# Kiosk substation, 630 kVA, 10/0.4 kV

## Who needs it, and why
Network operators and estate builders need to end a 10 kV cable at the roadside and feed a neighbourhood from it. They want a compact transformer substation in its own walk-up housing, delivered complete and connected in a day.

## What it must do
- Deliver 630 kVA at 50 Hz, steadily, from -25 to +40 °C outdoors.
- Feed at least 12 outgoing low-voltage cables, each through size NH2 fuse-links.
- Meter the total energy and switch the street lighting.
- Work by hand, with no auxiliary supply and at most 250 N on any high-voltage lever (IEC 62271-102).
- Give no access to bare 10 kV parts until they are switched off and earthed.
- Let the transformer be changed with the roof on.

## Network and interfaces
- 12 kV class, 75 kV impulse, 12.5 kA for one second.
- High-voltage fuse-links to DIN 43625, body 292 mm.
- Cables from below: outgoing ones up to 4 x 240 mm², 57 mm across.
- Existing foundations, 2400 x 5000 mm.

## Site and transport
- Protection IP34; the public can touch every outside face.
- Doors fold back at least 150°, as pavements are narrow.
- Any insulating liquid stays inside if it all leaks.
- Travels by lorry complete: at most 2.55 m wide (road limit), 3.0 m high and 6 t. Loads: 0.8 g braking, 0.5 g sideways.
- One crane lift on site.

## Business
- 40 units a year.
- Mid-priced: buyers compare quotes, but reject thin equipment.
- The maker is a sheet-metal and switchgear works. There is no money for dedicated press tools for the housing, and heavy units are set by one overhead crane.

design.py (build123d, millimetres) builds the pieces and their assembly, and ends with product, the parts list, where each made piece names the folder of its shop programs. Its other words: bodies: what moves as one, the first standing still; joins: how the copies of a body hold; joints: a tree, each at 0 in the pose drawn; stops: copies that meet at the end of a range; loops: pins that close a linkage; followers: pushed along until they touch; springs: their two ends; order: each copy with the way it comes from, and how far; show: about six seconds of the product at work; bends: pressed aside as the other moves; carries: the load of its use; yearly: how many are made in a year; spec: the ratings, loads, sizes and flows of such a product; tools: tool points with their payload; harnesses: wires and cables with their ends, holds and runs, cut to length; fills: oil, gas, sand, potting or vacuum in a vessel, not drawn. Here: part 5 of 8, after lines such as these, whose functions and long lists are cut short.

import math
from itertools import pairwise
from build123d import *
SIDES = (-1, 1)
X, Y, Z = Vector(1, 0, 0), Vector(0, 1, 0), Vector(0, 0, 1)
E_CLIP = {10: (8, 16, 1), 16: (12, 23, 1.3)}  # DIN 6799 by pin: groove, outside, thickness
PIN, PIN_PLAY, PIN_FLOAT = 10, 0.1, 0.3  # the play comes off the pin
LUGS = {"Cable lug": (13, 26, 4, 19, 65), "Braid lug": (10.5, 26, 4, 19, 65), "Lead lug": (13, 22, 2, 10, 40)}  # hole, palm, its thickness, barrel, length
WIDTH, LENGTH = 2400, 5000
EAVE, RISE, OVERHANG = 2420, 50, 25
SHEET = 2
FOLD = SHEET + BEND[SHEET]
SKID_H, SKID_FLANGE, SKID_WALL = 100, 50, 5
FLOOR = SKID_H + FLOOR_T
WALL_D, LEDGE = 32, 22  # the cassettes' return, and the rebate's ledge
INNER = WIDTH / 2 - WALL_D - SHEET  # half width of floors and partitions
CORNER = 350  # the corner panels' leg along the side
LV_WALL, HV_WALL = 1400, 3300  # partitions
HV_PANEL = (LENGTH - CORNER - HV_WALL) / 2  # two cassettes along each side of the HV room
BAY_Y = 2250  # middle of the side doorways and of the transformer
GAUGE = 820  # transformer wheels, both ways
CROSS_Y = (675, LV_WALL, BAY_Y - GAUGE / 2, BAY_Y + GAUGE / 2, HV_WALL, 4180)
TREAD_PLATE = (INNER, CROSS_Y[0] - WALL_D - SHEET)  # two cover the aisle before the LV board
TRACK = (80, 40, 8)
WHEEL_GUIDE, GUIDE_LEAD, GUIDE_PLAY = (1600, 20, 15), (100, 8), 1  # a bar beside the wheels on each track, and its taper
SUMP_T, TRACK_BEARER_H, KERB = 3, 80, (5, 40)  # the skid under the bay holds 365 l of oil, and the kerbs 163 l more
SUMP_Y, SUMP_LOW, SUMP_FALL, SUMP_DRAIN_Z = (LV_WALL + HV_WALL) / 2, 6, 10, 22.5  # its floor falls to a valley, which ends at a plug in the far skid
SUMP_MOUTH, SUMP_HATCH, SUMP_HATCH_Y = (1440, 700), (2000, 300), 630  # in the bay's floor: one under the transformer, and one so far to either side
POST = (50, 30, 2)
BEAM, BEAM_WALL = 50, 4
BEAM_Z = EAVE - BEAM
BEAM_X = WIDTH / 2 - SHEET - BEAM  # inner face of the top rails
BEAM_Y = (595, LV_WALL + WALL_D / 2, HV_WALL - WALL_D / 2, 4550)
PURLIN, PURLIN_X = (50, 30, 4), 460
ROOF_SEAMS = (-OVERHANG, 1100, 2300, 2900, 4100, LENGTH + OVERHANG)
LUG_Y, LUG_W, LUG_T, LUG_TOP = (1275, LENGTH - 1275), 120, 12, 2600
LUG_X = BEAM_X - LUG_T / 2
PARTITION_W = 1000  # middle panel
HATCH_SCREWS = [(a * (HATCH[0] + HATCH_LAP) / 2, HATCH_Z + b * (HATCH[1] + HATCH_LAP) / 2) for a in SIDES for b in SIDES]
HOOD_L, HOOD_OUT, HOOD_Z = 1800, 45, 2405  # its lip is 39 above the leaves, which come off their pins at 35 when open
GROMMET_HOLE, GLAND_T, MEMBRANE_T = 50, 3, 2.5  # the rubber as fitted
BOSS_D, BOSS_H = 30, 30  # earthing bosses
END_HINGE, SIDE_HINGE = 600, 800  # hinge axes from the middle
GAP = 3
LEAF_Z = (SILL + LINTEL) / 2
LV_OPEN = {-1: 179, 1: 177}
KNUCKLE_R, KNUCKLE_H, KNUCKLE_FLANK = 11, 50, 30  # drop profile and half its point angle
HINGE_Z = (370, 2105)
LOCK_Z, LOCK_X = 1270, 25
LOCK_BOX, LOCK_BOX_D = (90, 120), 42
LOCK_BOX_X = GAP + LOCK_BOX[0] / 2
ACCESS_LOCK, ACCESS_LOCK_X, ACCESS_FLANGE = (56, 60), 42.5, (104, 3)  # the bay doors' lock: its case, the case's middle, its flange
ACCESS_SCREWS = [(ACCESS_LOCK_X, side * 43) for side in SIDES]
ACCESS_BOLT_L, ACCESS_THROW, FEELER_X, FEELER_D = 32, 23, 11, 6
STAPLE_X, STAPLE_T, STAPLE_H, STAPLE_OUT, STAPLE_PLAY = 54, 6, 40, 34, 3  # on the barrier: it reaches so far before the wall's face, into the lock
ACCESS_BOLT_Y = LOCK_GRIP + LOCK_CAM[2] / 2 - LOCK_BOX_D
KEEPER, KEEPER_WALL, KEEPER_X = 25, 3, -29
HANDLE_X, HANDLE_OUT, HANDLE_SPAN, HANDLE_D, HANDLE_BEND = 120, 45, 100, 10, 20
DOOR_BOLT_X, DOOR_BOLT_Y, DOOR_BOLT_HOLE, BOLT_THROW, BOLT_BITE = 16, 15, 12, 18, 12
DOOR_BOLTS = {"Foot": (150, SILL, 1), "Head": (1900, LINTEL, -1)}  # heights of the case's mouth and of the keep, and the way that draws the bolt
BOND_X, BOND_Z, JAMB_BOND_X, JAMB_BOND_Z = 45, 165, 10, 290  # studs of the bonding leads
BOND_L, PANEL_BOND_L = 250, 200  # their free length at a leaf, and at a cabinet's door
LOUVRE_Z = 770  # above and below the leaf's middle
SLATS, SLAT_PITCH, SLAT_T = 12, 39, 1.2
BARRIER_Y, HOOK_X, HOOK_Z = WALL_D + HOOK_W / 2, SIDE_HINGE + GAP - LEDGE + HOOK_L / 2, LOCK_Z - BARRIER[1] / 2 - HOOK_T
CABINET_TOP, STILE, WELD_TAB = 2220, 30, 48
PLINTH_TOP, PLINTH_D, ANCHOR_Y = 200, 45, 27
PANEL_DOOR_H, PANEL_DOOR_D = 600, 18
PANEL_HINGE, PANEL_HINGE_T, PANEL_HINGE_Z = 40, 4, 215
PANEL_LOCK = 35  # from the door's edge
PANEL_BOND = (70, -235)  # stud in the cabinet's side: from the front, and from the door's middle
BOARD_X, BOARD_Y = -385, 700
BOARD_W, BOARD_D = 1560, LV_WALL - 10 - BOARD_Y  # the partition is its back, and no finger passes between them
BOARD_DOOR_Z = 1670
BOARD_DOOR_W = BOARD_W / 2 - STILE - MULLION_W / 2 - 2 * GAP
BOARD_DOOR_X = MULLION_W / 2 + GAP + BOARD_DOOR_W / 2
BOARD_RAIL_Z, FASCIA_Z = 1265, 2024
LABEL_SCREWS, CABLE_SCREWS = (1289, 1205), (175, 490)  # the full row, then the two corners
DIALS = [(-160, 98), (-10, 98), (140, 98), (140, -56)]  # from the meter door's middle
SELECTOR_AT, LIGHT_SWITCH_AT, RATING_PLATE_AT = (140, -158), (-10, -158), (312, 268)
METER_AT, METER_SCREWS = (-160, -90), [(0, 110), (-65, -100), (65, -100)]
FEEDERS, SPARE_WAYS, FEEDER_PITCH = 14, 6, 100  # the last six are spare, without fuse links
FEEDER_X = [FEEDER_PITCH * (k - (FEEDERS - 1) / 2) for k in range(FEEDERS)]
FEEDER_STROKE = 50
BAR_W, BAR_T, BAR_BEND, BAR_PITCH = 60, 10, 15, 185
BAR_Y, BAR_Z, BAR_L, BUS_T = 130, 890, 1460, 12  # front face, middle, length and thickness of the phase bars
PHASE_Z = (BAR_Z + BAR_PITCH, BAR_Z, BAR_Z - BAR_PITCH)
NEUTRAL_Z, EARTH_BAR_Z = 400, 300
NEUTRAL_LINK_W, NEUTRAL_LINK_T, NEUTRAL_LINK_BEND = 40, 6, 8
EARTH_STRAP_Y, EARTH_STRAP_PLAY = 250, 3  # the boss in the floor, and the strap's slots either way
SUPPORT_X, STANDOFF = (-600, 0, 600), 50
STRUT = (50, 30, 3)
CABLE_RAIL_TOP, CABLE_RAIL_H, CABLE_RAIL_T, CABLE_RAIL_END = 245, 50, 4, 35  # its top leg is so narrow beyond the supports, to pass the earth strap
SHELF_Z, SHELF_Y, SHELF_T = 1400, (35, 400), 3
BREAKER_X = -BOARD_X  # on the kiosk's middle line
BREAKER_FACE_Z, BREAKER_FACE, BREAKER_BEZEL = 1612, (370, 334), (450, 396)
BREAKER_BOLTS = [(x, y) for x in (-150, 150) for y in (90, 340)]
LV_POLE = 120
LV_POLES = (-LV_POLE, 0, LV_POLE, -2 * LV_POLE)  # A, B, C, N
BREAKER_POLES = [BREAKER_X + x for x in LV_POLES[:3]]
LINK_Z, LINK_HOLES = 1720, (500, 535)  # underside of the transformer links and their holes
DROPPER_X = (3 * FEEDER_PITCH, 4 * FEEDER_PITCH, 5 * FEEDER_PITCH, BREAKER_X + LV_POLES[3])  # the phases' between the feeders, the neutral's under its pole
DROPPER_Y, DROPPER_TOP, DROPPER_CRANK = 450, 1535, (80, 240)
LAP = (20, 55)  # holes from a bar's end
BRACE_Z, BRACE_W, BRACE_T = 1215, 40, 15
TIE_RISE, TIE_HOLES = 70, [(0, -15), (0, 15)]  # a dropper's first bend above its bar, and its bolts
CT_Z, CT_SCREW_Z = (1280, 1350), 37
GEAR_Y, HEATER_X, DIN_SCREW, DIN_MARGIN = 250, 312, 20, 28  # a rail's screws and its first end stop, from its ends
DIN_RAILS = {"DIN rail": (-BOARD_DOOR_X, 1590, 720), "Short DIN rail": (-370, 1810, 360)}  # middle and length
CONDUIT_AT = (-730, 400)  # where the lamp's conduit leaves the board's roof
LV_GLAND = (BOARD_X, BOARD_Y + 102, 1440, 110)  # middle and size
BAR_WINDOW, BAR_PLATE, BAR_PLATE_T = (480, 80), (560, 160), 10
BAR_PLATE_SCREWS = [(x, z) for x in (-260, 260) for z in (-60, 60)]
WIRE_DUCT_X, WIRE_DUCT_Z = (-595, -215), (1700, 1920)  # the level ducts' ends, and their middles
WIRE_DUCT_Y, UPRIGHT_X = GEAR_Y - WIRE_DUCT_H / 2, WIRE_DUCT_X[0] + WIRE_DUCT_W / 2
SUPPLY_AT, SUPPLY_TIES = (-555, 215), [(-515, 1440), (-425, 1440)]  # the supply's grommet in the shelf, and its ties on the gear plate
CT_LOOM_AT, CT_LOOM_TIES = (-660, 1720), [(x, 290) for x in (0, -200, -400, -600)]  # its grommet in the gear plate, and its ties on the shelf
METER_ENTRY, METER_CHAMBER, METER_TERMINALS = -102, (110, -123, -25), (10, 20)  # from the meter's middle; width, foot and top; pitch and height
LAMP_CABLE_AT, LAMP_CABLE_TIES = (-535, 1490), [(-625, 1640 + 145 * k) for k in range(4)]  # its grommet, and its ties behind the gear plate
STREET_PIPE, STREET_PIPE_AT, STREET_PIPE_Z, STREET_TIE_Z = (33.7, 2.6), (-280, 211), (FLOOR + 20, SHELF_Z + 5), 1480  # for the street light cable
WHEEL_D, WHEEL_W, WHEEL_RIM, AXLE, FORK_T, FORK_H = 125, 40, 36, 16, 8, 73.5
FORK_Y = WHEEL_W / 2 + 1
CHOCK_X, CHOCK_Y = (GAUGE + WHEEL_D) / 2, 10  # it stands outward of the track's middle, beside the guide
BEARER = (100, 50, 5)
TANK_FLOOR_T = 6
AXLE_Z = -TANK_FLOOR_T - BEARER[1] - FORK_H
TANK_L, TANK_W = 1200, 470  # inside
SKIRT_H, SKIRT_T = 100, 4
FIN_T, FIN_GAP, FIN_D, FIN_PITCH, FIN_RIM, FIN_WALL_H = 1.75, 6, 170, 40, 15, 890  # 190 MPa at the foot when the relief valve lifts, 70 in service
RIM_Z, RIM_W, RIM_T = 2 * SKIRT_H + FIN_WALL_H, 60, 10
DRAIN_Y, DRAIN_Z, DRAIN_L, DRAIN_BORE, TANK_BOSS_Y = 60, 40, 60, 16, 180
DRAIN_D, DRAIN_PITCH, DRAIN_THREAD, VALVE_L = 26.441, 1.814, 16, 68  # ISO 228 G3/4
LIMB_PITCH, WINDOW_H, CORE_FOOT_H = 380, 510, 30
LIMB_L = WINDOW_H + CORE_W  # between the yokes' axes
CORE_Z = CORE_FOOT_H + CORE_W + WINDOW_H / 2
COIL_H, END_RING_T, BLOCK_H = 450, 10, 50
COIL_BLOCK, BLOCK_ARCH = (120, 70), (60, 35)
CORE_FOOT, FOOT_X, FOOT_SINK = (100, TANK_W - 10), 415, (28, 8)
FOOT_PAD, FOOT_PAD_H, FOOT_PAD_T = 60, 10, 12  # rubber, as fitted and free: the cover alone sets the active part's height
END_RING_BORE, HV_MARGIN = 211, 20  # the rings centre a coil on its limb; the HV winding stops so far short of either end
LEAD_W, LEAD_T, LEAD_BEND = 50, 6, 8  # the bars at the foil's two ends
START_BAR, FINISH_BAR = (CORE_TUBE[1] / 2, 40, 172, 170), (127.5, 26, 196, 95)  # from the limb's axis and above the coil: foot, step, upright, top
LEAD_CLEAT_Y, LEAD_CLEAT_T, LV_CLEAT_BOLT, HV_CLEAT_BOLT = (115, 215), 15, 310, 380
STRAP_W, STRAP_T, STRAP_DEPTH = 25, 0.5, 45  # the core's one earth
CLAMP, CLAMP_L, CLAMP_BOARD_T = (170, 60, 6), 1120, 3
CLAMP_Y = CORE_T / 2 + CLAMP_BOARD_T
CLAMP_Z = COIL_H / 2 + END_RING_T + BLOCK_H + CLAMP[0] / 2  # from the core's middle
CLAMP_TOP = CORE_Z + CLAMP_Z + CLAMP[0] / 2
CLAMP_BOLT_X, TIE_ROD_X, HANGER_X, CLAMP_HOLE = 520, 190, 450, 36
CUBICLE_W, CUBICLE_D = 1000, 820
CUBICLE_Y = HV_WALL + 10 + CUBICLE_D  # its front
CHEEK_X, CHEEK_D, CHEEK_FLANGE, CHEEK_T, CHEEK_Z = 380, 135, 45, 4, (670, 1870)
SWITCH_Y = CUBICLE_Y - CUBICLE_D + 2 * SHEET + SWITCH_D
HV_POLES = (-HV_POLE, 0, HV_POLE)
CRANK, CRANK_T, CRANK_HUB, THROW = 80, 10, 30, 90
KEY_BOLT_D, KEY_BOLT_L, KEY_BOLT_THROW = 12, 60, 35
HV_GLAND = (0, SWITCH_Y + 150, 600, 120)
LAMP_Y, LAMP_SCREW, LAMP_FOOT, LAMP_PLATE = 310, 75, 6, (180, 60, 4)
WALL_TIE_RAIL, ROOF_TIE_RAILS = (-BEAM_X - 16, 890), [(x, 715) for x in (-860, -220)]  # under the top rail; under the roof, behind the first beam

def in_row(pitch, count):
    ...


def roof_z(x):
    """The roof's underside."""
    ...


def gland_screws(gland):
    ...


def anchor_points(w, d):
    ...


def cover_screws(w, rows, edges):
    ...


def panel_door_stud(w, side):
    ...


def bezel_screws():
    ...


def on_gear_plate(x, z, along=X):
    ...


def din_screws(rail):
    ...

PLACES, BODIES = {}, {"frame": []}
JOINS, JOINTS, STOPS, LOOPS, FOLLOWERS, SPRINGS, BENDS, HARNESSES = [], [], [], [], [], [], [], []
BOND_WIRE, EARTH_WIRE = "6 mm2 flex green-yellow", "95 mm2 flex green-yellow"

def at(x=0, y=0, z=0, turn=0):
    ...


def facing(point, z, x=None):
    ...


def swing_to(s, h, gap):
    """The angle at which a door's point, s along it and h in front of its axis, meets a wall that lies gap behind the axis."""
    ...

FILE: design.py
class Group:
    """Copies that are put together in one frame and move as one body, with the order in which they go in."""

    def __init__(self, name, frame=Location(), body="frame", steps=None):
        self.name, self.frame, self.body, self.steps = name, frame, body, [] if steps is None else steps

    def within(self, place=Location(), body=None):
        return Group(self.name, self.frame * place, body or self.body, self.steps)

    def aside(self, name, place=Location(), body=None):
        return Group(name, self.frame * place, body or self.body)

    def point(self, p):
        return [round(v, 3) for v in (self.frame * Location(Vector(p))).position]

    def way(self, v):
        return [round(c, 6) for c in (self.frame * Location(Vector(v))).position - self.frame.position]

    def route(self, way, travel):
        if isinstance(way, str):
            return {"in_place": way}
        return {"path": [self.way(v) for v in way]} if isinstance(way, list) else {"from": self.way(way), "travel": travel}

    def put(self, piece, places, way=None, travel=60, **joins):
        """Without a way, a copy comes in along its own z. Returns the copies' names."""
        names, last = [], None
        for place in places if isinstance(places, list) else [places]:
            PLACES.setdefault(piece, []).append(self.frame * place)
            name = f"{piece}-{len(PLACES[piece])}"
            route = self.route(Plane(place).z_dir if way is None else way, travel)
            if route != last:
                self.steps.append({"put": [], **route})
            self.steps[-1]["put"].append(name)
            JOINS.extend([name, other, kind] for kind, others in joins.items() for other in others)
            if self.body != "frame":
                BODIES.setdefault(self.body, []).append(name)
            names, last = names + [name], route
        return names

    def unit(self, place, way, travel, fixed, moving, body, shift=Location(), **joins):
        """The fixed and the moving part of a bought unit, in one step."""
        names = self.put(fixed, place, way, travel, **joins) + self.within(body=body).put(moving, place * shift, way, travel)
        self.steps.pop()
        self.steps[-1]["put"] = names
        return names

    def take(self, group, way, travel=100):
        self.steps += [{"group": group.name, "steps": group.steps}, {"put": ["@" + group.name], **self.route(way, travel)}]

    def fasten(self, piece, points, way, travel, out=(), toward=None):
        """Fasteners along way; out is their further path, where they lie round a corner."""
        return self.put(piece, [facing(p, way, toward) for p in points], [way * travel, *out] if out else way, travel)

    def nuts(self, d, points, way, travel=30, out=()):
        return self.fasten(f"Nut M{d}", points, way, travel, out)

    def bolts(self, d, length, points, way, grip=None, kind="Bolt", out=(), nut_out=()):
        """The heads bear at points and look along way; with a grip, each has a nut."""
        names = self.fasten(f"{kind} M{d}x{length}", points, way, length + 1, out)
        if grip:
            self.nuts(d, [Vector(p) - way * grip for p in points], -way, length - grip + 1, nut_out)
        return names

    def bar_bolts(self, *sizes, **ways):
        return self.bolts(*sizes, kind="Bar bolt", **ways)

    def pin(self, piece, d, grip, point, way, clip_way, out=()):
        self.fasten(piece, [point], way, grip + 6, out)
        self.put(f"E-clip {E_CLIP[d][0]}", facing(Vector(point) - way * (grip + PIN_FLOAT + 0.05), -way, -clip_way), clip_way, 20)

    def lay_lug(self, piece, point, way, toward, travel=20, out=()):
        """Returns the end of its cable."""
        hole, *_, barrel, length = LUGS[piece]
        (lug,) = self.fasten(piece, [point], way, travel, out, toward)
        return self.end(lug, f"ring M{int(hole - 0.5)}", Vector(point) + toward * length + way * (barrel / 2 + 0.1), toward, drawn=lug)

    def lugs(self, point, way, *towards, piece="Cable lug", length=25, grip=None, out=()):
        """Cable lugs, palm on palm under one M12 bolt; returns the ends of their cables."""
        t = LUGS[piece][2]
        ends = [self.lay_lug(piece, Vector(point) + way * (k * t), way, toward, out=out) for k, toward in enumerate(towards)]
        self.bolts(12, length, [Vector(point) + way * (len(ends) * t)], way, grip and grip + len(ends) * t, out=out)
        return ends

    def last(self):
        return self.steps[-1]["put"][-1]

    def end(self, on, by, point, out, **words):
        return {"on": on, "by": by, "at": self.point(point), "out": self.way(out), **words}

    def ring(self, on, point, axis, out):
        """A ring terminal under an M6 nut or screw, on a face that is kept free of paint."""
        return self.end(on, "ring M6", point, out, row=self.way(axis))

    def terminals(self, on, by, point, out, step, names, used=None, **words):
        """A row of terminals about point, a step apart; the end takes those that are used."""
        places = {name: Vector(point) + step * k for name, k in zip(names, in_row(1, len(names))) if name in (used or names)}
        first, *_, last = 2 * list(places.values())
        return self.end(on, by, (first + last) / 2, out, pins={name: self.point(p) for name, p in places.items()}, **words)

    def hold(self, point, along, **words):
        return {"at": self.point(point), "along": self.way(along), **words}

    def run(self, *via, **words):
        return {"via": [self.point(v) if isinstance(v, (tuple, Vector)) else v for v in via], **words}

    def dressed(self, *via, **words):
        return self.run(*via, dressed=True, **words)

    def harness(self, name, ends, runs, **words):
        """It is laid after the step that came last."""
        HARNESSES.append({"name": name, "after": self.last(), "ends": ends, "runs": runs, **words})

    def lead(self, name, net, wire, a, b, *via, amps=0, dressed=True, **words):
        """A harness of one wire."""
        self.harness(name, {"a": a, "b": b}, [self.run("a", *via, "b", dressed=dressed)], wires=[[net, "a.1", "b.1", wire, amps]], **words)

    def joint(self, name, point, axis, span=None, kind="hinge", **words):
        JOINTS.append({"name": name, "type": kind, "on": self.body, "moves": name, "at": self.point(point), "axis": self.way(axis), **({"range": span} if span else {}), **words})

    def lock(self, name, point, cam):
        """A cam lock in a face that looks toward -y; a quarter turn brings the cam to point along cam."""
        place = facing(point, -Y, cam)
        barrel = self.put("Lock barrel", place, travel=25)
        self.put("Lock nut", place, Y, 25)
        plug = self.within(body=name).put("Lock plug", place * at(turn=90), Y, 25)
        self.joint(name, point, Y, [0, 90], holds_by=barrel + plug)


DOORWAYS = {
    "LV": (at(), END_HINGE),
    "near bay": (at(WIDTH / 2, BAY_Y, turn=90), SIDE_HINGE),
    "far bay": (at(-WIDTH / 2, BAY_Y, turn=-90), SIDE_HINGE),
    "HV": (at(0, LENGTH, turn=180), END_HINGE),
}
FLOOR_BOSSES = [(BOARD_X + LAP[0] - BAR_L / 2, BOARD_Y + EARTH_STRAP_Y, FLOOR), (780, BAY_Y + 180, FLOOR), (CHEEK_X, SWITCH_Y + 50, FLOOR)]
SKID_BOSSES = [Vector(SKID_FLANGE - SKID_WALL - WIDTH / 2, y, SKID_H / 2) for y in (CORNER, LENGTH - CORNER)]
HINGE_WALLS, SWING_WALLS, DOOR_FRAMES, HEADERS = {}, {}, {}, {}
OPEN_BOND = [(-45, 20, 290), (-35, -30, 285), (5, -60, 275), (39, -50, 250), (45, -30, 215)]  # a bonding lead's way, outward from the hinge
SHUT_BOND = [(-70, 45, 295), (-110, 55, 280), (-90, 45, 240), (-50, 15, 215)]
SWITCHED_OFF = {"switch lever": THROW, "main shaft": THROW}
EARTHED = {**SWITCHED_OFF, "earthing lever": THROW}
KEY_FREE = {**EARTHED, "key bolt": KEY_BOLT_THROW}

def weld_housing(g):
    web, z = WIDTH / 2 - SKID_FLANGE, SKID_H / 2
    skid = g.put("Drain skid", facing((-web, LENGTH / 2, z), -X, Y))
    cross = []
    for y in CROSS_Y:
        piece, h = ("Track bearer", TRACK_BEARER_H) if LV_WALL < y < HV_WALL else ("Cross member", SKID_H)
        way = -Y if y == LV_WALL else Y  # the sump lies between two webs
        cross += g.put(piece, facing((0, y - way.Y * SKID_FLANGE / 2, SKID_H - h / 2), way, X), X, weld=skid)
    sump = g.put("Sump floor", at(0, SUMP_Y, SUMP_LOW), X, weld=skid + [cross[1], cross[4]])
    ends = g.put("Cross member", [facing((0, SKID_FLANGE, z), -Y, X), facing((0, LENGTH - SKID_FLANGE, z), Y, X)], X, weld=skid)
    skid += g.put("Skid side", facing((web, LENGTH / 2, z), X, Y), weld=cross + ends + sump)
    floors = []
    for piece, y, under in (("LV floor", CROSS_Y[0], cross[:2]), ("Bay floor", LV_WALL, cross[1:5]), ("HV floor", HV_WALL, cross[4:] + ends[1:])):
        floors += g.put(piece, at(0, y, SKID_H), weld=skid + under)
    for floor, x, front, d in ((floors[0], BOARD_X, BOARD_Y, BOARD_D), (floors[2], 0, CUBICLE_Y - CUBICLE_D, CUBICLE_D)):
        g.put("Anchor bar", [at(x, front + y, SKID_H) for y in (ANCHOR_Y, d - ANCHOR_Y)], -Z, SKID_H, weld=[floor])
    aisle = []
    for side, under in zip(SIDES, skid):
        aisle += g.put("Tread plate", at(side * INNER / 2, CROSS_Y[0] - TREAD_PLATE[1] / 2, SKID_H), weld=[under, ends[0], cross[0]] + aisle)
    for side, turn in zip(SIDES, (180, 0)):  # the far chocks are plug-welded through their holes
        y, top = BAY_Y + side * GAUGE / 2, FLOOR + TRACK[1]
        track = g.put("Track", at(0, y, FLOOR + TRACK[1] / 2, turn), weld=floors[1:2])
        g.put("Wheel guide", at(web - WHEEL_GUIDE[0] / 2, y - side * (WHEEL_RIM / 2 + GUIDE_PLAY), top, turn), weld=track)
        g.put("Chock", at(-CHOCK_X, y + side * CHOCK_Y, top, 180), weld=track)
    for point, floor in zip(FLOOR_BOSSES, floors):
        g.put("Earth boss", at(*point), weld=[floor])
    g.put("Earth boss", [facing(p, -X) for p in SKID_BOSSES], weld=skid[:1])

    corners = {}
    for k, name in enumerate(("LV", "HV")):
        frame = DOORWAYS[name][0]
        corners[name] = g.put("Left corner panel", frame, weld=[ends[k], skid[k]]) + g.put("Right corner panel", frame, weld=[ends[k], skid[1 - k]])
        HINGE_WALLS[name] = SWING_WALLS[name] = corners[name]
    rows = []
    for k, (side, name, hand) in enumerate(((-1, "far bay", "Left"), (1, "near bay", "Right"))):
        wall, edge = g.within(DOORWAYS[name][0]), side * (SIDE_HINGE + GAP)
        front, rear = corners["LV"][k], corners["HV"][1 - k]
        lv = wall.put(f"{hand} LV wall", at(-edge), -Y, weld=[skid[k], front])
        short = wall.put(f"{hand} jamb panel", at(edge), -Y, weld=[skid[k]])
        near, far = (at(side * WIDTH / 2, HV_WALL + HV_PANEL * (n - k), turn=90 * side) for n in (1, 2))
        hv = g.put("HV wall", near, X * side, weld=[skid[k]] + short)
        last = g.put("HV wall", far, X * side, weld=[skid[k], rear] + hv)
        HINGE_WALLS[name], SWING_WALLS[name] = (lv + short)[::side], (lv + hv)[::side]
        rows.append([front, *lv, *short, *hv, *last, rear])
    posts = {}
    for name, (frame, hinge) in DOORWAYS.items():
        wall, kind = g.within(frame), "End" if hinge == END_HINGE else "Side"
        posts[name] = []
        for side, panel in zip(SIDES, HINGE_WALLS[name]):
            x = side * (hinge + GAP + SHEET + POST[0] / 2)
            posts[name] += wall.put("Door post", facing((x, SHEET + POST[1] / 2, (SKID_H + BEAM_Z) / 2), Y, Z), [Z * 10, Y * 60], weld=[panel])
        under = {"LV": ends[0], "HV": ends[1], "far bay": skid[0], "near bay": skid[1]}[name]
        jig, jambs = wall.aside(f"{name} door frame"), []  # welded square on a jig, then set between the posts
        for side, hand, panel, post in zip(SIDES, ("Left", "Right"), HINGE_WALLS[name], posts[name]):
            jambs += jig.put(f"{hand} door jamb", at(side * (hinge + GAP)), weld=[panel, post])
            jig.put("Clinch stud", facing((side * (hinge - JAMB_BOND_X), WALL_D - SHEET, JAMB_BOND_Z), Y), -Y, press=jambs[-1:])
        HEADERS[name] = jig.put(f"{kind} header", at(), -Y, weld=jambs)
        DOOR_FRAMES[name] = jambs + HEADERS[name] + jig.put(f"{kind} sill", at(), -Y, weld=jambs + [under])
        wall.take(jig, -Y)
        for side, jamb, post in zip(SIDES, jambs, posts[name]) if kind == "Side" else ():
            wall.put("Barrier hook", at(side * HOOK_X, WALL_D, HOOK_Z), Y, weld=[jamb, post])
    walls = []
    for piece, y, turn in (("LV partition", LV_WALL, 0), ("HV partition", HV_WALL, 180)):
        middle = g.put(piece, at(0, y, turn=turn), weld=floors[1:2])
        way = Y if turn else -Y
        walls.append(middle + g.put("Outer partition", [at(side * (INNER + PARTITION_W / 2) / 2, y, turn=turn) for side in SIDES], way, weld=middle + floors[1:2]))
    g.put("Bushing plate", at(y=HV_WALL), Y, weld=middle)
    for side, ends_on in zip(SIDES, zip(walls[0][1:], walls[1][1:])):
        g.put("Oil kerb", at(side * (INNER - SHEET - KERB[0] / 2), (LV_WALL + HV_WALL) / 2, FLOOR + KERB[1] / 2, 90), [Z * 60, X * -side * 100, Z * EAVE], weld=[floors[1], *ends_on])
    z, rails = BEAM_Z + BEAM / 2, []
    for side, name, row in zip(SIDES, ("far bay", "near bay"), rows):
        rails += g.put("Top rail", at(side * (BEAM_X + BEAM / 2), LENGTH / 2, z, 90 * side), travel=100, weld=row + posts[name] + HEADERS[name])
        g.put("Lifting lug", [at(side * LUG_X, y, BEAM_Z) for y in LUG_Y], weld=rails[-1:])
        g.within(DOORWAYS[name][0]).put("Drip hood", at(z=HOOD_Z), -Y, weld=HEADERS[name] + HINGE_WALLS[name])
    for name, y in (("LV", SHEET + BEAM / 2), ("HV", LENGTH - SHEET - BEAM / 2)):
        g.put("Roof beam", at(0, y, z), travel=120, weld=rails + posts[name] + HEADERS[name])
    for y, under in zip(BEAM_Y, [[], *walls, []]):
        g.put("Roof beam", at(0, y, z), weld=rails + under)
    g.put("Tie rail", tie_rail_places()[0], weld=rails[:1])
    return rows


def close_floor(g):
    """Earthing bolts, the sump's plug and covers, and gland plates, once the housing is painted."""
    g.bolts(12, 25, [p - X * BOSS_H for p in SKID_BOSSES], -X)
    g.put("Drain plug", facing((SKID_FLANGE - SKID_WALL - WIDTH / 2, SUMP_Y, SUMP_DRAIN_Z), -X))
    g.put("Sump cover", [at(0, BAY_Y + side * SUMP_HATCH_Y, FLOOR) for side in SIDES], rests=["Bay floor-1"])
    g.put("Gland membrane", at(*LV_GLAND[:2], FLOOR))
    for piece, gland, z in (("LV gland plate", LV_GLAND, FLOOR + MEMBRANE_T), ("HV gland plate", HV_GLAND, FLOOR)):
        floor = g.within(at(*gland[:2], z))
        plate = floor.put(piece, at())
        floor.fasten("Screw M6x12", [(x, y, GLAND_T) for x, y in gland_screws(gland)], Z, 20)
    floor.put("Grommet", [at(x) for x in HV_POLES], snap=plate)
    g.put("Floor grommet", at(BOARD_X, BOARD_Y) * at(*STREET_PIPE_AT, SKID_H), snap=["LV floor-1"])


def on_roof(x, y, way=1):
    up = Vector(math.copysign(RISE, x), 0, WIDTH / 2).normalized()
    return facing(Vector(x, y, roof_z(x)) + up * SHEET, up, (Y * way).cross(up))


def lamp_place():
    return facing((0, LAMP_Y, roof_z(LAMP_PLATE[0] / 2) - LAMP_PLATE[2]), -Z, X)


def tie_rail_places():
    """From the board to the lamp: under the top rail, then under the roof."""
    return [facing((*WALL_TIE_RAIL, BEAM_Z), -Z, -Y), *(on_roof(*point) * at(z=-SHEET) * Rot(X=180) for point in ROOF_TIE_RAILS)]


def build_roof(eaves):
    g = Group("roof")
    purlins = g.put("Purlin", [at(side * PURLIN_X, LENGTH / 2, EAVE + PURLIN[1] / 2, 90) for side in SIDES])
    sheets = []
    for name, y in zip(("Front", "Second", "Middle", "Fourth", "Rear"), ROOF_SEAMS):
        sheets += g.put(f"{name} roof sheet", at(0, y, EAVE), weld=purlins + sheets[-1:])
    for side in SIDES:
        for y, pair in zip(ROOF_SEAMS[1:], pairwise(sheets)):
            g.put("Roof rib", on_roof(side * 600, y - 20), weld=pair)
        g.put("Roof rim", on_roof(side * 580, 5 - OVERHANG), weld=sheets[:1])
        g.put("Roof rim", on_roof(side * 580, LENGTH + OVERHANG - 5, -1), weld=sheets[-1:])
    g.put("Tie rail", tie_rail_places()[1:], weld=sheets[:1])
    z = lamp_place().position.Z
    g.put("Lamp plate", at(0, LAMP_Y, z), -Z, weld=sheets[:1])
    g.put("Lamp", lamp_place())
    g.bolts(4, 10, [(side * LAMP_SCREW, LAMP_Y, z - LAMP_FOOT) for side in SIDES], -Z, kind="Screw")
    JOINS.extend([sheet, row[k], "glue"] for row in eaves for k, sheet in ((0, sheets[0]), (-1, sheets[-1])))  # polyurethane sealant
    return g


def build_louvre(leaf, sheet, name, place):
    g = leaf.aside(name, place)
    tray = g.put("Louvre screen", at())
    g.put("Louvre slat", [at(z=SLAT_PITCH * (k - (SLATS - 1) / 2), y=SLAT_T) for k in range(SLATS)], -Y, weld=tray)
    g.put("Louvre frame", at(), -Y, weld=tray + sheet)
    leaf.take(g, -Y)


def hang_doors(kiosk, name):
    """Each leaf is wedged in place and its hinges are welded to the wall, over the door post."""
    frame, hinge = DOORWAYS[name]
    wall, kind = kiosk.within(frame), "End" if hinge == END_HINGE else "Side"
    seal = wall.put(f"{kind} seal", at(y=WALL_D - SHEET), -Y, 120, glue=DOOR_FRAMES[name])
    studs = [Vector(side * (hinge - JAMB_BOND_X), WALL_D, JAMB_BOND_Z) for side in SIDES]
    nuts = [wall.nuts(6, [stud], Y, 40, [X * -side * 60]) for side, stud in zip(SIDES, studs)]
    for k, (side, hand) in enumerate(zip(SIDES, ("Left", "Right"))):
        body, x = f"{name} {hand.lower()} door", side * hinge
        stands = LV_OPEN[side] if name == "LV" else 0
        g = wall.aside(body, at(x, -KNUCKLE_R, turn=side * stands) * at(-x, KNUCKLE_R), body)
        sheet = g.put(f"{hand} {kind.lower()} leaf", at(x / 2, 0, LEAF_Z))
        g.put(f"{kind} leaf rib", at(x / 2, SHEET, LEAF_Z), Y, weld=sheet)
        stud = Vector(x - side * BOND_X, 0, BOND_Z)
        g.put("Clinch stud", facing(stud, Y), -Y, press=sheet)
        if side < 0 and kind == "Side":
            stop, most = sheet, swing_to(hinge - GAP - FOLD, -KNUCKLE_R, KNUCKLE_R)
        elif side < 0:
            stop = g.put("Lock keeper", facing((KEEPER_X, -KEEPER / 2, LOCK_Z), X, Z), -Y, weld=sheet)
            most = swing_to(hinge + KEEPER_X, KEEPER - KNUCKLE_R, KNUCKLE_R)
        else:
            stop = g.put("Door handle", at(HANDLE_X, 0, LOCK_Z), -Y, weld=sheet)
            most = swing_to(hinge - HANDLE_X, HANDLE_OUT - HANDLE_D / 2 - KNUCKLE_R, KNUCKLE_R - HANDLE_D / 2)
        most = round(most - stands, 2)
        first = {**KEY_FREE, f"{name} lock": ACCESS_THROW} if kind == "Side" else {}
        first |= {f"{name} right door": 90} if side < 0 and not stands else {}
        wall.joint(body, (x, -KNUCKLE_R, LEAF_Z), Z * side, [-stands, most], lifts_off=True, **({"after": first} if first else {}))
        STOPS.extend([{"joint": body, "at": -stands, "between": sheet + seal}, {"joint": body, "at": most, "between": stop + [SWING_WALLS[name][k]]}])
        if side < 0:
            for end, (z, _, way) in DOOR_BOLTS.items():
                bolt, point = f"{name} {end.lower()} bolt", (-DOOR_BOLT_X, DOOR_BOLT_Y, z)
                pair = g.unit(facing(point, Z * way, X * way), [Z * way * 30, Y * 40], 0, f"{end} bolt case", f"{end} bolt", bolt, at(z=BOLT_THROW), weld=sheet)
                g.joint(bolt, point, Z * -way, [0, BOLT_THROW], "slide", holds_by=pair)
            g.put("Lap strip", at(z=LEAF_Z), Y, weld=sheet)
        elif kind == "Side":
            g.put("Lock box", at(LOCK_BOX_X, -LOCK_BOX_D, LOCK_Z), -Y, weld=sheet)
            lock = g.put("Access lock", at(z=LOCK_Z), Y)
            g.fasten("Cover screw", [(u, SHEET + ACCESS_FLANGE[1], LOCK_Z + v) for u, v in ACCESS_SCREWS], Y, 20)
        else:
            box = g.aside(f"{name} lock box")
            box.put("Lock box", at(LOCK_BOX_X, -LOCK_BOX_D, LOCK_Z), weld=sheet)
            box.lock(f"{name} lock", (LOCK_X, -LOCK_BOX_D, LOCK_Z), -X)  # the key cylinder goes into the plug from the front, after painting
            g.take(box, -Y)
        for level, z in (("low", -LOUVRE_Z), ("high", LOUVRE_Z)) if kind == "Side" else ():
            build_louvre(g, sheet, f"{body} {level} louvre", at(x / 2, 0, LEAF_Z + z))
        lead = g.ring(*g.nuts(6, [stud + Y * SHEET], Y, 40), stud + Y * SHEET, Y, Z)
        flank = side * (90 - KNUCKLE_FLANK)
        for z in HINGE_Z:
            place = at(x, -KNUCKLE_R, z, 90 - flank - side * stands)
            pair = g.within(body="frame").unit(place, -Y, 60, "Frame knuckle", "Leaf knuckle", body, at(turn=2 * flank + side * stands), weld=[HINGE_WALLS[name][k]])
            JOINS.append([pair[1], *sheet, "weld"])
        wall.take(g, -Y)
        loop = [(x + side * u, y, z) for u, y, z in (OPEN_BOND if stands else SHUT_BOND)]
        wall.lead(f"{body} bond", "PE", BOND_WIRE, wall.ring(*nuts[k], studs[k], Y, X * -side), lead, BOND_L, *loop, dressed=False)
    if kind == "Side":
        lock += wall.within(body=f"{name} lock").put("Access bolt", at(z=LOCK_Z), -X, 80)
        g.joint(f"{name} lock", (STAPLE_X, ACCESS_BOLT_Y, LOCK_Z), -X, [0, ACCESS_THROW], "slide", holds_by=lock, after=KEY_FREE)


def fit_barrier(kiosk, name):
    wall = kiosk.within(DOORWAYS[name][0])
    g = wall.aside(f"{name} barrier", at(z=LOCK_Z))
    g.put("Lock staple", at(STAPLE_X), -Y, weld=g.put("Barrier", at(y=BARRIER_Y)))
    kiosk.take(g, [Z * 70, wall.way(Y * 100), Y * 100, Z * 1300])
    wall.bolts(8, 12, [(side * HOOK_X, BARRIER_Y, HOOK_Z) for side in SIDES], -Z, out=[Y * 100])


def weld_cabinet(g, w, d, side_pieces, kind, rails):
    """Sides, plinths and front rails; returns the sides, the plinths and the rails."""
    sides = g.put(side_pieces[0], at(-w / 2, d / 2))
    plinths = g.put(f"{kind} plinth", [at(z=FLOOR), at(0, d, FLOOR, 180)], X, weld=sides)
    sides += g.put(side_pieces[1], at(w / 2, d / 2, turn=180), X, weld=plinths)
    return sides, plinths, [g.put(piece, at(z=z), [Y * 100, Z * CABINET_TOP], weld=sides)[0] for piece, z in rails]


def screw_cover(g, screws):
    g.fasten("Cover screw", [(x, -SHEET, z) for x, z in screws], -Y, 20)


def panel_door_group(cabinet, name, piece, x, z, w, side):
    """A cabinet's door about its middle, with its earth stud."""
    g = cabinet.aside(name, at(x, 0, z), name)
    sheet = g.put(piece, at())
    g.put("Clinch stud", facing(panel_door_stud(w, side), Y), -Y, press=sheet)
    return g, sheet


def hang_panel_door(cabinet, g, sheet, host, w, side, most, path, **words):
    """Sets the door in its opening, beside the cabinet's side host, and bonds it."""
    fixed = Group(cabinet.name, g.frame, steps=cabinet.steps)
    x = side * (w + GAP) / 2
    fixed.joint(g.name, (x, -PANEL_HINGE_T - 1, 0), Z * side, [0, most], **words)
    g.lock(f"{g.name} lock", (-side * (w / 2 - PANEL_LOCK), 0, 0), X * -side)
    seat, stud, inward = panel_door_stud(w, side) + Y * SHEET, Vector(side * (w / 2 + GAP + STILE), *PANEL_BOND), X * -side
    lead = g.ring(*g.nuts(6, [seat], Y, 40), seat, Y, Z)
    fixed.put("Clinch stud", facing(stud, inward), press=[host])
    stud += inward * SHEET
    earth = fixed.ring(*fixed.nuts(6, [stud], inward, 40), stud, inward, Z)
    fixed.take(g, path)
    for z in (-PANEL_HINGE_Z, PANEL_HINGE_Z):  # the leaves are welded on before the powder coat, and only the pins go in now
        pair = fixed.unit(facing((x, 0, z), Z * side, X * side), -Y, 20, "Fixed hinge leaf", "Moving hinge leaf", g.name, weld=[host])
        JOINS.append([pair[1], *sheet, "weld"])
    fixed.lead(f"{g.name} bond", "PE", BOND_WIRE, earth, lead, PANEL_BOND_L, (x - side * 10, 40, PANEL_BOND[1] + 70), dressed=False)


def ways(count):
    return [str(k + 1) for k in range(count)]


POLE_PITCH, TERMINAL_PITCH = 17.8, {4: 6.2, 6: 8.2, 10: 10.2}  # by mm2
RAIL_DEVICES = {  # by tag: piece; width, height, depth, nose and shoulder; terminals in its top and in its foot
    "XT": ("Test block", (13 * TERMINAL_PITCH[6], 72, 52, 45, 40), ways(12) + ["PE"], ways(12) + ["PE"]),
    "X1": ("Service terminals", (12 * TERMINAL_PITCH[4], 47.7, 42, 33.4, 31.5), *["U1 U2 U3 UN La Lb Lc Ld Sa Sb N PE".split()] * 2),
    "XE": ("Earth block", (4 * TERMINAL_PITCH[10], 47.7, 42, 33.4, 31.5), ways(4), ways(4)),
    "XN": ("Neutral block", (8 * TERMINAL_PITCH[10], 47.7, 42, 33.4, 31.5), ways(8), ways(8)),
    "F1": ("Auxiliary fuses", (3 * POLE_PITCH, 80, 60, 45, 44), ["2", "4", "6"], ["1", "3", "5"]),
    "F2": ("Surge protector", (4 * POLE_PITCH, 80, 66, 45, 44), ["N", "PE"], ["L1", "L2", "L3", "N"]),
    "X2": ("Rail terminal", (7 * TERMINAL_PITCH[6], 47.7, 42, 33.4, 31.5), *["L1 L2 L3 N PE S1 S2".split()] * 2),
    "E1": ("Cabinet heater", (36, 100, 75, 80, 30), [], ["L", "N"]),
    "Q1": ("Control breaker", (3 * POLE_PITCH, 85, 68, 45, 44), ["1", "3", "5"], ["2", "4", "6"]),
    "Q2": ("Street light breaker", (3 * POLE_PITCH, 85, 68, 45, 44), ["1", "3", "5"], ["2", "4", "6"]),
    "Q3": ("Lamp breaker", (POLE_PITCH, 85, 68, 45, 44), ["1"], ["2"]),
    "K1": ("Street light contactor", (45, 85, 97, 51, 68), ["1", "3", "5", "A1"], ["2", "4", "6", "A2"]),
    "B1": ("Photo relay", (2 * POLE_PITCH, 85, 60, 45, 44), ["14", "L", "N"], ["S1", "S2"]),
    "T1": ("Service transformer", (72, 90, 60, 45, 44), ["L", "N"], []),
}
RAIL_ROWS = {"DIN rail": ("XT", "X1", "XE", "XN", "F1", "F2", "X2"), "Short DIN rail": ("Q1", "Q2", "Q3", "K1", "B1", "T1")}
END_STOP, RAIL_SEAT, ROW_SIDE = (9.5, 45, 30, 30, 22), 2, {"top": 1, "foot": -1}
COMBS = {"Fuse comb": (("F1", "F2"), 6), "Breaker comb": (("Q1", "Q2", "Q3"), 7)}  # what each links, and its pins
COMB, COMB_PIN, COMB_Z = (14, 12), (4, 8, 1.5), 18
DUCT_BRANCHES = {
    "Lower duct": ("X1 top", "XE top", "XN top", "F1 top", "F2 top", "X2 top", "Q2 foot", "K1 foot", "B1 foot"),
    "Upper duct": ("Q1 top", "Q2 top", "Q3 top", "K1 top", "B1 top", "T1 top"),
}
METER_PINS = ways(9) + ["11"]  # DIN 43856: current in, voltage and current out of each phase, then the neutral
SUPPLY_AMPS, STREET_AMPS, CT_AMPS = 22, 20, 5
RAIL_AT = {}


def fit_gear_plate(g, plate):
    """Both rails with their devices, and the ducts."""
    for (piece, row), (comb, (linked, _)) in zip(RAIL_ROWS.items(), COMBS.items()):
        middle, z, length = DIN_RAILS[piece]
        din = g.aside(f"{piece} with devices", on_gear_plate(middle, z))
        rail, x = din.put(piece, at()), DIN_MARGIN + END_STOP[0] - length / 2
        din.put("Rail end stop", at(x - END_STOP[0] / 2, 0, RAIL_SEAT), X, length, clamp=rail)
        for tag in row:
            device, (w, *_), *_ = RAIL_DEVICES[tag]
            din.put(device, at(x + w / 2, 0, RAIL_SEAT), X, length)
            RAIL_AT[tag], x = (middle + x + w / 2, z), x + w
        din.put("Rail end stop", at(x + END_STOP[0] / 2, 0, RAIL_SEAT), X, length, clamp=rail)
        w, h, *_ = RAIL_DEVICES[linked[0]][1]
        din.put(comb, at(RAIL_AT[linked[0]][0] - middle - w / 2, -h / 2, RAIL_SEAT), -Y, 20, clamp=[f"{RAIL_DEVICES[tag][0]}-1" for tag in linked])
        if piece == "DIN rail":  # the heater stands apart from all that is PVC
            din.put("Cabinet heater", at(HEATER_X, 0, RAIL_SEAT), X, length, clamp=rail)
            RAIL_AT["E1"] = (middle + HEATER_X, z)
        g.take(din, -Y, 300)
        g.fasten("Rail screw", [(u, GEAR_Y - 1, v) for u, v in din_screws(piece)], -Y, 20)
    for piece, z in zip(DUCT_BRANCHES, WIRE_DUCT_Z):
        g.put(piece, on_gear_plate(sum(WIRE_DUCT_X) / 2, z), travel=300, snap=plate)
    g.put("Upright duct", on_gear_plate(UPRIGHT_X, sum(WIRE_DUCT_Z) / 2, Z), travel=300, snap=plate)


def build_board():
    g = Group("LV board", at(BOARD_X, BOARD_Y))
    door_top = BOARD_DOOR_Z + PANEL_DOOR_H / 2 + GAP
    rails = (("Board middle rail", BOARD_RAIL_Z), ("Board top rail", door_top), ("Board fascia", FASCIA_Z))
    sides, plinths, rails = weld_cabinet(g, BOARD_W, BOARD_D, ["Board side"] * 2, "Board", rails)
    g.put("Mullion", at(z=BOARD_DOOR_Z), -Y, weld=rails[:2])
    for side, host in zip(SIDES, sides):
        g.put("Feeder blank", at(side * (BOARD_W / 2 - STILE + FEEDERS * FEEDER_PITCH / 2) / 2, 0, PLINTH_TOP), -Y, weld=[host, plinths[0]])
    back = BAR_Y + BUS_T + STANDOFF
    strut = g.put("Cable rail", at(0, BAR_Y, CABLE_RAIL_TOP), -Z, 150, weld=sides)
    supports = g.put("Bar support", [facing((x, back, (CABLE_RAIL_TOP + SHELF_Z - SHELF_T) / 2), Y, Z) for x in SUPPORT_X], weld=strut)
    shelf = g.put("Breaker shelf", at(z=SHELF_Z), travel=900, weld=sides + supports)
    pipe = g.put("Street light pipe", at(*STREET_PIPE_AT, STREET_PIPE_Z[0]), travel=CABINET_TOP, weld=shelf + strut)
    plate = g.put("Gear plate", at(z=SHELF_Z), travel=850, weld=shelf + sides[:1])
    roof = g.put("Board roof", at(0, BOARD_D / 2, CABINET_TOP - SHEET), weld=sides + rails[2:] + plate)
    g.put("Pipe bush", at(*STREET_PIPE_AT, STREET_PIPE_Z[1]), press=pipe)
    g.put("Shelf grommet", at(*SUPPLY_AT, SHELF_Z - SHELF_T), snap=shelf)
    for piece, (x, z) in (("Wire grommet", LAMP_CABLE_AT), ("Loom grommet", CT_LOOM_AT)):
        g.put(piece, facing((x, GEAR_Y, z), Y), snap=plate)
    g.put("Conduit gland", at(*CONDUIT_AT, CABINET_TOP))
    g.put("Gland nut", at(*CONDUIT_AT, CABINET_TOP), -Z, 20)

    levels = (*PHASE_Z, NEUTRAL_Z)
    seats = [(x, z) for x in SUPPORT_X for z in levels]
    g.put("Standoff insulator", [facing((x, back, z), -Y) for x, z in seats])
    g.bolts(10, 16, [(x, back + STRUT[2], z) for x, z in seats], Y)
    for piece, z in zip(("Phase bar A", "Phase bar B", "Phase bar C", "Neutral bar"), levels):
        g.put(piece, at(0, BAR_Y, z), -Y)
    g.bolts(10, 25, [(x, BAR_Y, z) for x, z in seats], -Y)
    g.put("Earth bar", at(0, back - BUS_T, EARTH_BAR_Z), [Y * -80, Z * 200])
    g.bolts(10, 16, [(x, back + STRUT[2], EARTH_BAR_Z) for x in SUPPORT_X[::2]], Y)
    ties = list(zip(DROPPER_X, levels))
    pivot = Vector(120, -16, BREAKER_FACE_Z - SHELF_Z - 75)
    pair = g.unit(at(BREAKER_X, 0, SHELF_Z), -Y, 600, "Breaker", "Charging lever", "charging lever", at(*pivot))
    g.joint("charging lever", pivot + (BREAKER_X, 0, SHELF_Z), X, [0, 60], holds_by=pair)
    g.bolts(10, 20, [(BREAKER_X + x, y, SHELF_Z - SHELF_T) for x, y in BREAKER_BOLTS], -Z, out=[Z * -50])
    for phase, (foot, z), x in zip("ABC", ties, BREAKER_POLES):
        drop = g.aside(f"dropper {phase}")
        bar = drop.put(f"Dropper {phase}", at(foot, BAR_Y + BUS_T, z))
        for level in CT_Z:
            drop.put("Current transformer", at(x, DROPPER_Y + BAR_T / 2 + 0.25, level), travel=280, clamp=bar)
        g.take(drop, Y, 600)
    g.put("Neutral dropper", at(DROPPER_X[3], BAR_Y + BUS_T, NEUTRAL_Z), Y, 600)
    g.bar_bolts(10, 25, [(x, DROPPER_Y + BAR_T, DROPPER_TOP - lap) for x in BREAKER_POLES for lap in LAP], Y)
    g.bar_bolts(10, 25, [(x + u, BAR_Y, z + v) for x, z in ties for u, v in TIE_HOLES], -Y)
    g.put("Dropper brace", facing((BREAKER_X, DROPPER_Y + BAR_T, BRACE_Z), Y, X))
    g.bolts(10, 25, [(x, DROPPER_Y + BAR_T + BRACE_T, BRACE_Z) for x in BREAKER_POLES], Y)
    x, y = BAR_L / 2 - LAP[0], BAR_Y + BUS_T
    g.put("Neutral link", at(x, y, EARTH_BAR_Z), [Z * 70, Y * 600])
    g.bar_bolts(12, 25, [(x, y + NEUTRAL_LINK_T, NEUTRAL_Z)], Y)
    g.put("Earth strap", at(-x, back - BUS_T, FLOOR + BOSS_H), -Z, 220)
    g.bar_bolts(12, 25, [(side * x, back - BUS_T - NEUTRAL_LINK_T, EARTH_BAR_Z) for side in SIDES], -Y, out=[Y * -60, Z * 200])

    bases = g.put("Feeder base", [at(x, BAR_Y, BAR_Z) for x in FEEDER_X], -Y, 140)
    for k, (x, base) in enumerate(zip(FEEDER_X, bases), 1):
        place, lid = at(x, BAR_Y, BAR_Z), g.within(body=f"feeder {k}")
        fuses = lid.put("LV fuse", [at(x, BAR_Y - 58, z) for z in PHASE_Z if k <= FEEDERS - SPARE_WAYS], -Y, 100)
        handle = lid.put("Feeder lid", place, -Y, snap=fuses)
        g.joint(f"feeder {k}", (x, BAR_Y - 120, BAR_Z), -Y, [0, FEEDER_STROKE], "slide", holds_by=[base] + handle, comes_out=True)
    g.put("Label cover", at(), -Y)
    screw_cover(g, cover_screws(BOARD_W, LABEL_SCREWS[:1], LABEL_SCREWS[1:]))

    fit_gear_plate(g, plate)
    wire_supply(g)
    wire_gear_plate(g)
    wire_lamp(g)
    wire_current_transformers(g)

    door, sheet = panel_door_group(g, "meter door", "Meter door", -BOARD_DOOR_X, BOARD_DOOR_Z, BOARD_DOOR_W, -1)

    def on_door(point):
        return facing((point[0], 0, point[1]), -Y, X)

    door.put("Lacing frame", at(y=SHEET), Y, weld=sheet)
    door.put("Loom grommet", facing((METER_AT[0], 0, METER_AT[1] + METER_ENTRY), Y), snap=sheet)
    for point in DIALS:
        door.unit(on_door(point), -Y, 60, "Instrument", "Instrument dial", "meter door", snap=sheet)
    door.unit(on_door(METER_AT), -Y, 20, "Energy meter", "Meter cover", "meter door")
    door.bolts(4, 10, [(METER_AT[0] + x, SHEET, METER_AT[1] + z) for x, z in METER_SCREWS], Y, kind="Screw")
    door.put("Rating plate", on_door(RATING_PLATE_AT), glue=sheet)
    knobs = []
    for name, point, span in (("Voltmeter", SELECTOR_AT, [-135, 135]), ("Light", LIGHT_SWITCH_AT, [0, 90])):
        pair = door.unit(on_door(point), -Y, 60, f"{name} switch", f"{name} knob", f"{name.lower()} switch")
        door.put(f"{name} contacts", on_door(point), Y, 20)
        knobs.append((f"{name.lower()} switch", (point[0], 0, point[1]), span, pair))
    hang_panel_door(g, door, sheet, sides[0], BOARD_DOOR_W, -1, 73.5, [Y * -120])  # it ends on the kiosk's end wall
    for name, point, span, pair in knobs:
        door.joint(name, point, Y, span, holds_by=pair)
    wire_meter_door(g, door)
    return g

def close_board(kiosk):
    """Anchors, earth bolt, links with their plate, cable cover and breaker door, once the board stands."""
    g = kiosk.within(at(BOARD_X, BOARD_Y))
    for x, y in anchor_points(BOARD_W, BOARD_D):
        g.bolts(8, 16, [(x, y, FLOOR + SHEET)], Z, out=[Z * 360, Y * -(y + 300)])
    g.bar_bolts(12, 25, [(LAP[0] - BAR_L / 2, EARTH_STRAP_Y, FLOOR + BOSS_H + NEUTRAL_LINK_T)], Z)
    g.put("LV link", [at(BREAKER_X + x, 0, LINK_Z) for x in LV_POLES], Y, 300)
    g.bar_bolts(10, 25, [(BREAKER_X + x, y, LINK_Z + BAR_T) for x in LV_POLES for y in LINK_HOLES], Z, out=[Z * 150])
    window = kiosk.within(at(-LV_POLE / 2, LV_WALL + SHEET, LINK_Z + BAR_T / 2))
    window.put("Bar plate", at(), Y, 420)
    window.fasten("Plate screw", [(x, BAR_PLATE_T, z) for x, z in BAR_PLATE_SCREWS], Y, 120)
    kiosk.put("Service hatch", at(y=LV_WALL + SHEET), Y)
    kiosk.fasten("Cover screw", [(x, LV_WALL + 2 * SHEET, z) for x, z in HATCH_SCREWS], Y, 120)
    g.put("Cable cover", at(), [Y * -300, X * 60])
    g.fasten("Cover screw", [(x, -SHEET, z) for x, z in cover_screws(BOARD_W, CABLE_SCREWS[:1], CABLE_SCREWS[1:])], -Y, 300)
    door, sheet = panel_door_group(g, "breaker door", "Breaker door", BOARD_DOOR_X, BOARD_DOOR_Z, BOARD_DOOR_W, 1)
    bezel = door.within(at(BREAKER_X - BOARD_DOOR_X, 0, BREAKER_FACE_Z - BOARD_DOOR_Z))
    bezel.put("Breaker bezel", at(), -Y)
    bezel.bolts(4, 10, [(x, SHEET, z) for x, z in bezel_screws()], Y, kind="Screw")
    hang_panel_door(g, door, sheet, "Board side-2", BOARD_DOOR_W, 1, 108, [Y * -300])  # it ends on the kiosk's jamb


LIMB_X = (-LIMB_PITCH, 0, LIMB_PITCH)
HANGERS = [(a * HANGER_X, b * (CLAMP_Y + CLAMP_HOLE)) for a in SIDES for b in SIDES]


def build_tank(g):
    """Returns the end of the tank's earth lead."""
    floor = g.put("Tank floor", at())
    wheels = [(a * GAUGE / 2, b * GAUGE / 2) for a in SIDES for b in SIDES]
    for side in SIDES:
        bearer = g.put("Bearer", at(side * GAUGE / 2, 0, -TANK_FLOOR_T - BEARER[1], 90), -Z, weld=floor)
        g.put("Wheel cheek", [facing((x, y + k * (FORK_Y + FORK_T / 2), AXLE_Z), -Y, X) for x, y in wheels if x * side > 0 for k in SIDES], -Z, weld=bearer)
    low = g.put("Drain skirt", at(), weld=floor)
    low += g.put("Tank skirt", at(turn=180), weld=floor + low)
    walls = []
    for turn, skirt in zip((0, 180), low):
        walls += g.put("Long fin wall", at(turn=turn) * at(-TANK_L / 2 - FIN_T, TANK_W / 2, SKIRT_H), weld=[skirt])
    for turn in (-90, 90):
        walls += g.within(at(turn=turn)).put("Short fin wall", at(-TANK_W / 2, TANK_L / 2, SKIRT_H), Y, weld=low + walls[:2])
    high = g.put("Tank skirt", at(z=RIM_Z - SKIRT_H), weld=walls[:1] + walls[2:])
    high += g.put("Tank skirt", at(z=RIM_Z - SKIRT_H, turn=180), weld=walls[1:] + high)
    g.put("Gasket stop", [at(z=RIM_Z + RIM_T, turn=turn) for turn in (0, 180)], weld=g.put("Tank rim", at(z=RIM_Z), weld=high))
    x = TANK_L / 2 + SKIRT_T
    g.put("Drain nipple", facing((x, DRAIN_Y, DRAIN_Z), X), weld=low[:1])
    g.put("Earth boss", facing((x, TANK_BOSS_Y, DRAIN_Z), X), weld=low[:1])
    (lead,) = g.lugs((x + BOSS_H, TANK_BOSS_Y, DRAIN_Z), X, -Z)
    valve = Vector(x + DRAIN_L - DRAIN_THREAD + VALVE_L / 2, DRAIN_Y, DRAIN_Z)  # valve and plug go in with thread sealant
    g.joint("drain valve", valve, -Z, [0, 90], holds_by=g.unit(at(*valve), X, 20, "Drain valve", "Drain lever", "drain valve"))
    g.put("Drain plug", facing(valve + X * (VALVE_L / 2), X))
    for k, (x, y) in enumerate(wheels, 1):
        g.within(body=f"wheel {k}").put("Wheel", facing((x, y, AXLE_Z), Y), -Z, 100)
        g.joint(f"wheel {k}", (x, y, AXLE_Z), Y)
        g.pin("Axle", AXLE, 2 * (FORK_Y + FORK_T), (x, y + FORK_Y + FORK_T, AXLE_Z), Y, -Z)
    return lead


def wind_coil(core, name, x):
    """Returns the start bar and the finish bar."""
    g = core.aside(name, at(x, 0, CORE_Z - COIL_H / 2))
    bars = g.put("Start bar", at())
    lv = g.put("LV winding", at(), -Z, COIL_H + 10, weld=bars)  # cold pressure welds
    bars += g.put("Finish bar", at(), -Y, weld=lv)
    layers = g.put("Core tube", at(), -Z, COIL_H + 10, glue=lv) + lv  # resin-dotted paper bonds the layers in the oven
    layers += g.put("Barrier tube", at(), -Z, COIL_H + 10, glue=lv)
    for piece, z in (("HV winding", HV_MARGIN), ("Edge ring", 0)):
        g.put(piece, at(z=z), -Z, COIL_H + 10, glue=layers[-1:])
    for way, z, path in ((-Z, -END_RING_T, [Z * -60]), (Z, COIL_H, [Y * -64, Z * 200])):
        end = g.put("End ring", at(z=z), path, glue=layers)
        seat = COIL_H / 2 + way.Z * (COIL_H / 2 + END_RING_T)
        for side in SIDES:
            g.put("Coil block", facing((0, side * (CLAMP_Y + COIL_BLOCK[1] / 2), seat), way, X), travel=180, glue=end)
    core.take(g, Z, 750)
    return bars


def build_active_part(g):
    """Core, coils, clamps and LV bars."""
    core = g.aside("active part")
    hole_y, flange = CLAMP_Y + CLAMP_HOLE, CLAMP[0] / 2 - CLAMP[2]

    def clamp_yoke(level):
        z = CORE_Z + level * CLAMP_Z
        for side in SIDES:
            place = facing((0, side * CLAMP_Y, z), Z * -level, X * side * -level)
            core.put("Yoke clamp", place, Z * level, 200, glue=core.put("Clamp board", place, Z * level, 200))
        core.fasten("Clamp bolt", [(side * CLAMP_BOLT_X, CLAMP_Y + CLAMP[2], z) for side in SIDES], Y, 250)
        core.nuts(16, [(side * CLAMP_BOLT_X, -CLAMP_Y - CLAMP[2], z) for side in SIDES], -Y)

    yoke = core.put("Yoke", at(z=CORE_Z - LIMB_L / 2))
    legs = core.put("Middle limb", facing((0, 0, CORE_Z), X, Z), Z, 120, glue=yoke)
    legs += core.put("Outer limb", [facing((side * LIMB_PITCH, 0, CORE_Z), X * -side, Z) for side in SIDES], Z, 220, glue=yoke)
    clamp_yoke(-1)
    for side in SIDES:
        foot = core.put("Core foot", at(side * FOOT_X, 0, FOOT_PAD_H), -Z)
        core.bolts(10, 20, [(side * FOOT_X, way * hole_y, FOOT_PAD_H + FOOT_SINK[1]) for way in SIDES], -Z)
        core.put("Foot pad", at(side * FOOT_X, 0, FOOT_PAD_H), -Z, glue=foot)
    starts, finishes = zip(*[wind_coil(core, f"coil {phase}", x) for phase, x in zip("ABC", LIMB_X)])
    core.put("Yoke", facing((0, 0, CORE_Z + LIMB_L / 2), -Z, X), Z, 220, glue=legs)
    rods = [(a * TIE_ROD_X, b * hole_y) for a in SIDES for b in SIDES]
    core.put("Tie rod", [at(x, y, CORE_Z + 315) for x, y in rods], travel=780)
    core.nuts(16, [(x, y, CORE_Z - CLAMP_Z + flange) for x, y in rods], -Z)
    clamp_yoke(1)
    core.nuts(16, [(x, y, CORE_Z + CLAMP_Z - flange) for x, y in rods], Z)
    core.put("Core strap", at(HV_CLEAT_BOLT, -hole_y, CLAMP_TOP))
    core.bolts(6, 10, [(HV_CLEAT_BOLT, -hole_y, CLAMP_TOP + STRAP_T)], Z)
    over = core.within(at(z=CORE_Z + COIL_H / 2))  # the laps are brazed with copper-phosphorus rod
    star = over.put("Star bar", at(0, -FINISH_BAR[2] - 1.5 * LEAD_T, FINISH_BAR[3] - LEAD_W / 2), -Y, solder=finishes)
    for piece, x, bar in zip(("Riser A", "Riser B", "Riser C"), LV_POLES, starts):
        over.put(piece, at(x), -Y, 150, solder=[bar])
    over.put("Neutral riser", at(LV_POLES[3]), [Z * 60, Y * -150], solder=star)
    for piece, x, turn, way in (("LV cleat", LV_CLEAT_BOLT, 180, [Y * -150, Z * 200]), ("HV cleat", HV_CLEAT_BOLT, 0, [Z * 200])):
        cleat = core.within(at(z=CLAMP_TOP, turn=turn))
        cleat.put(piece, at(), way)
        cleat.bolts(6, 25, [(side * x, hole_y, LEAD_CLEAT_T) for side in SIDES], Z)
    return core
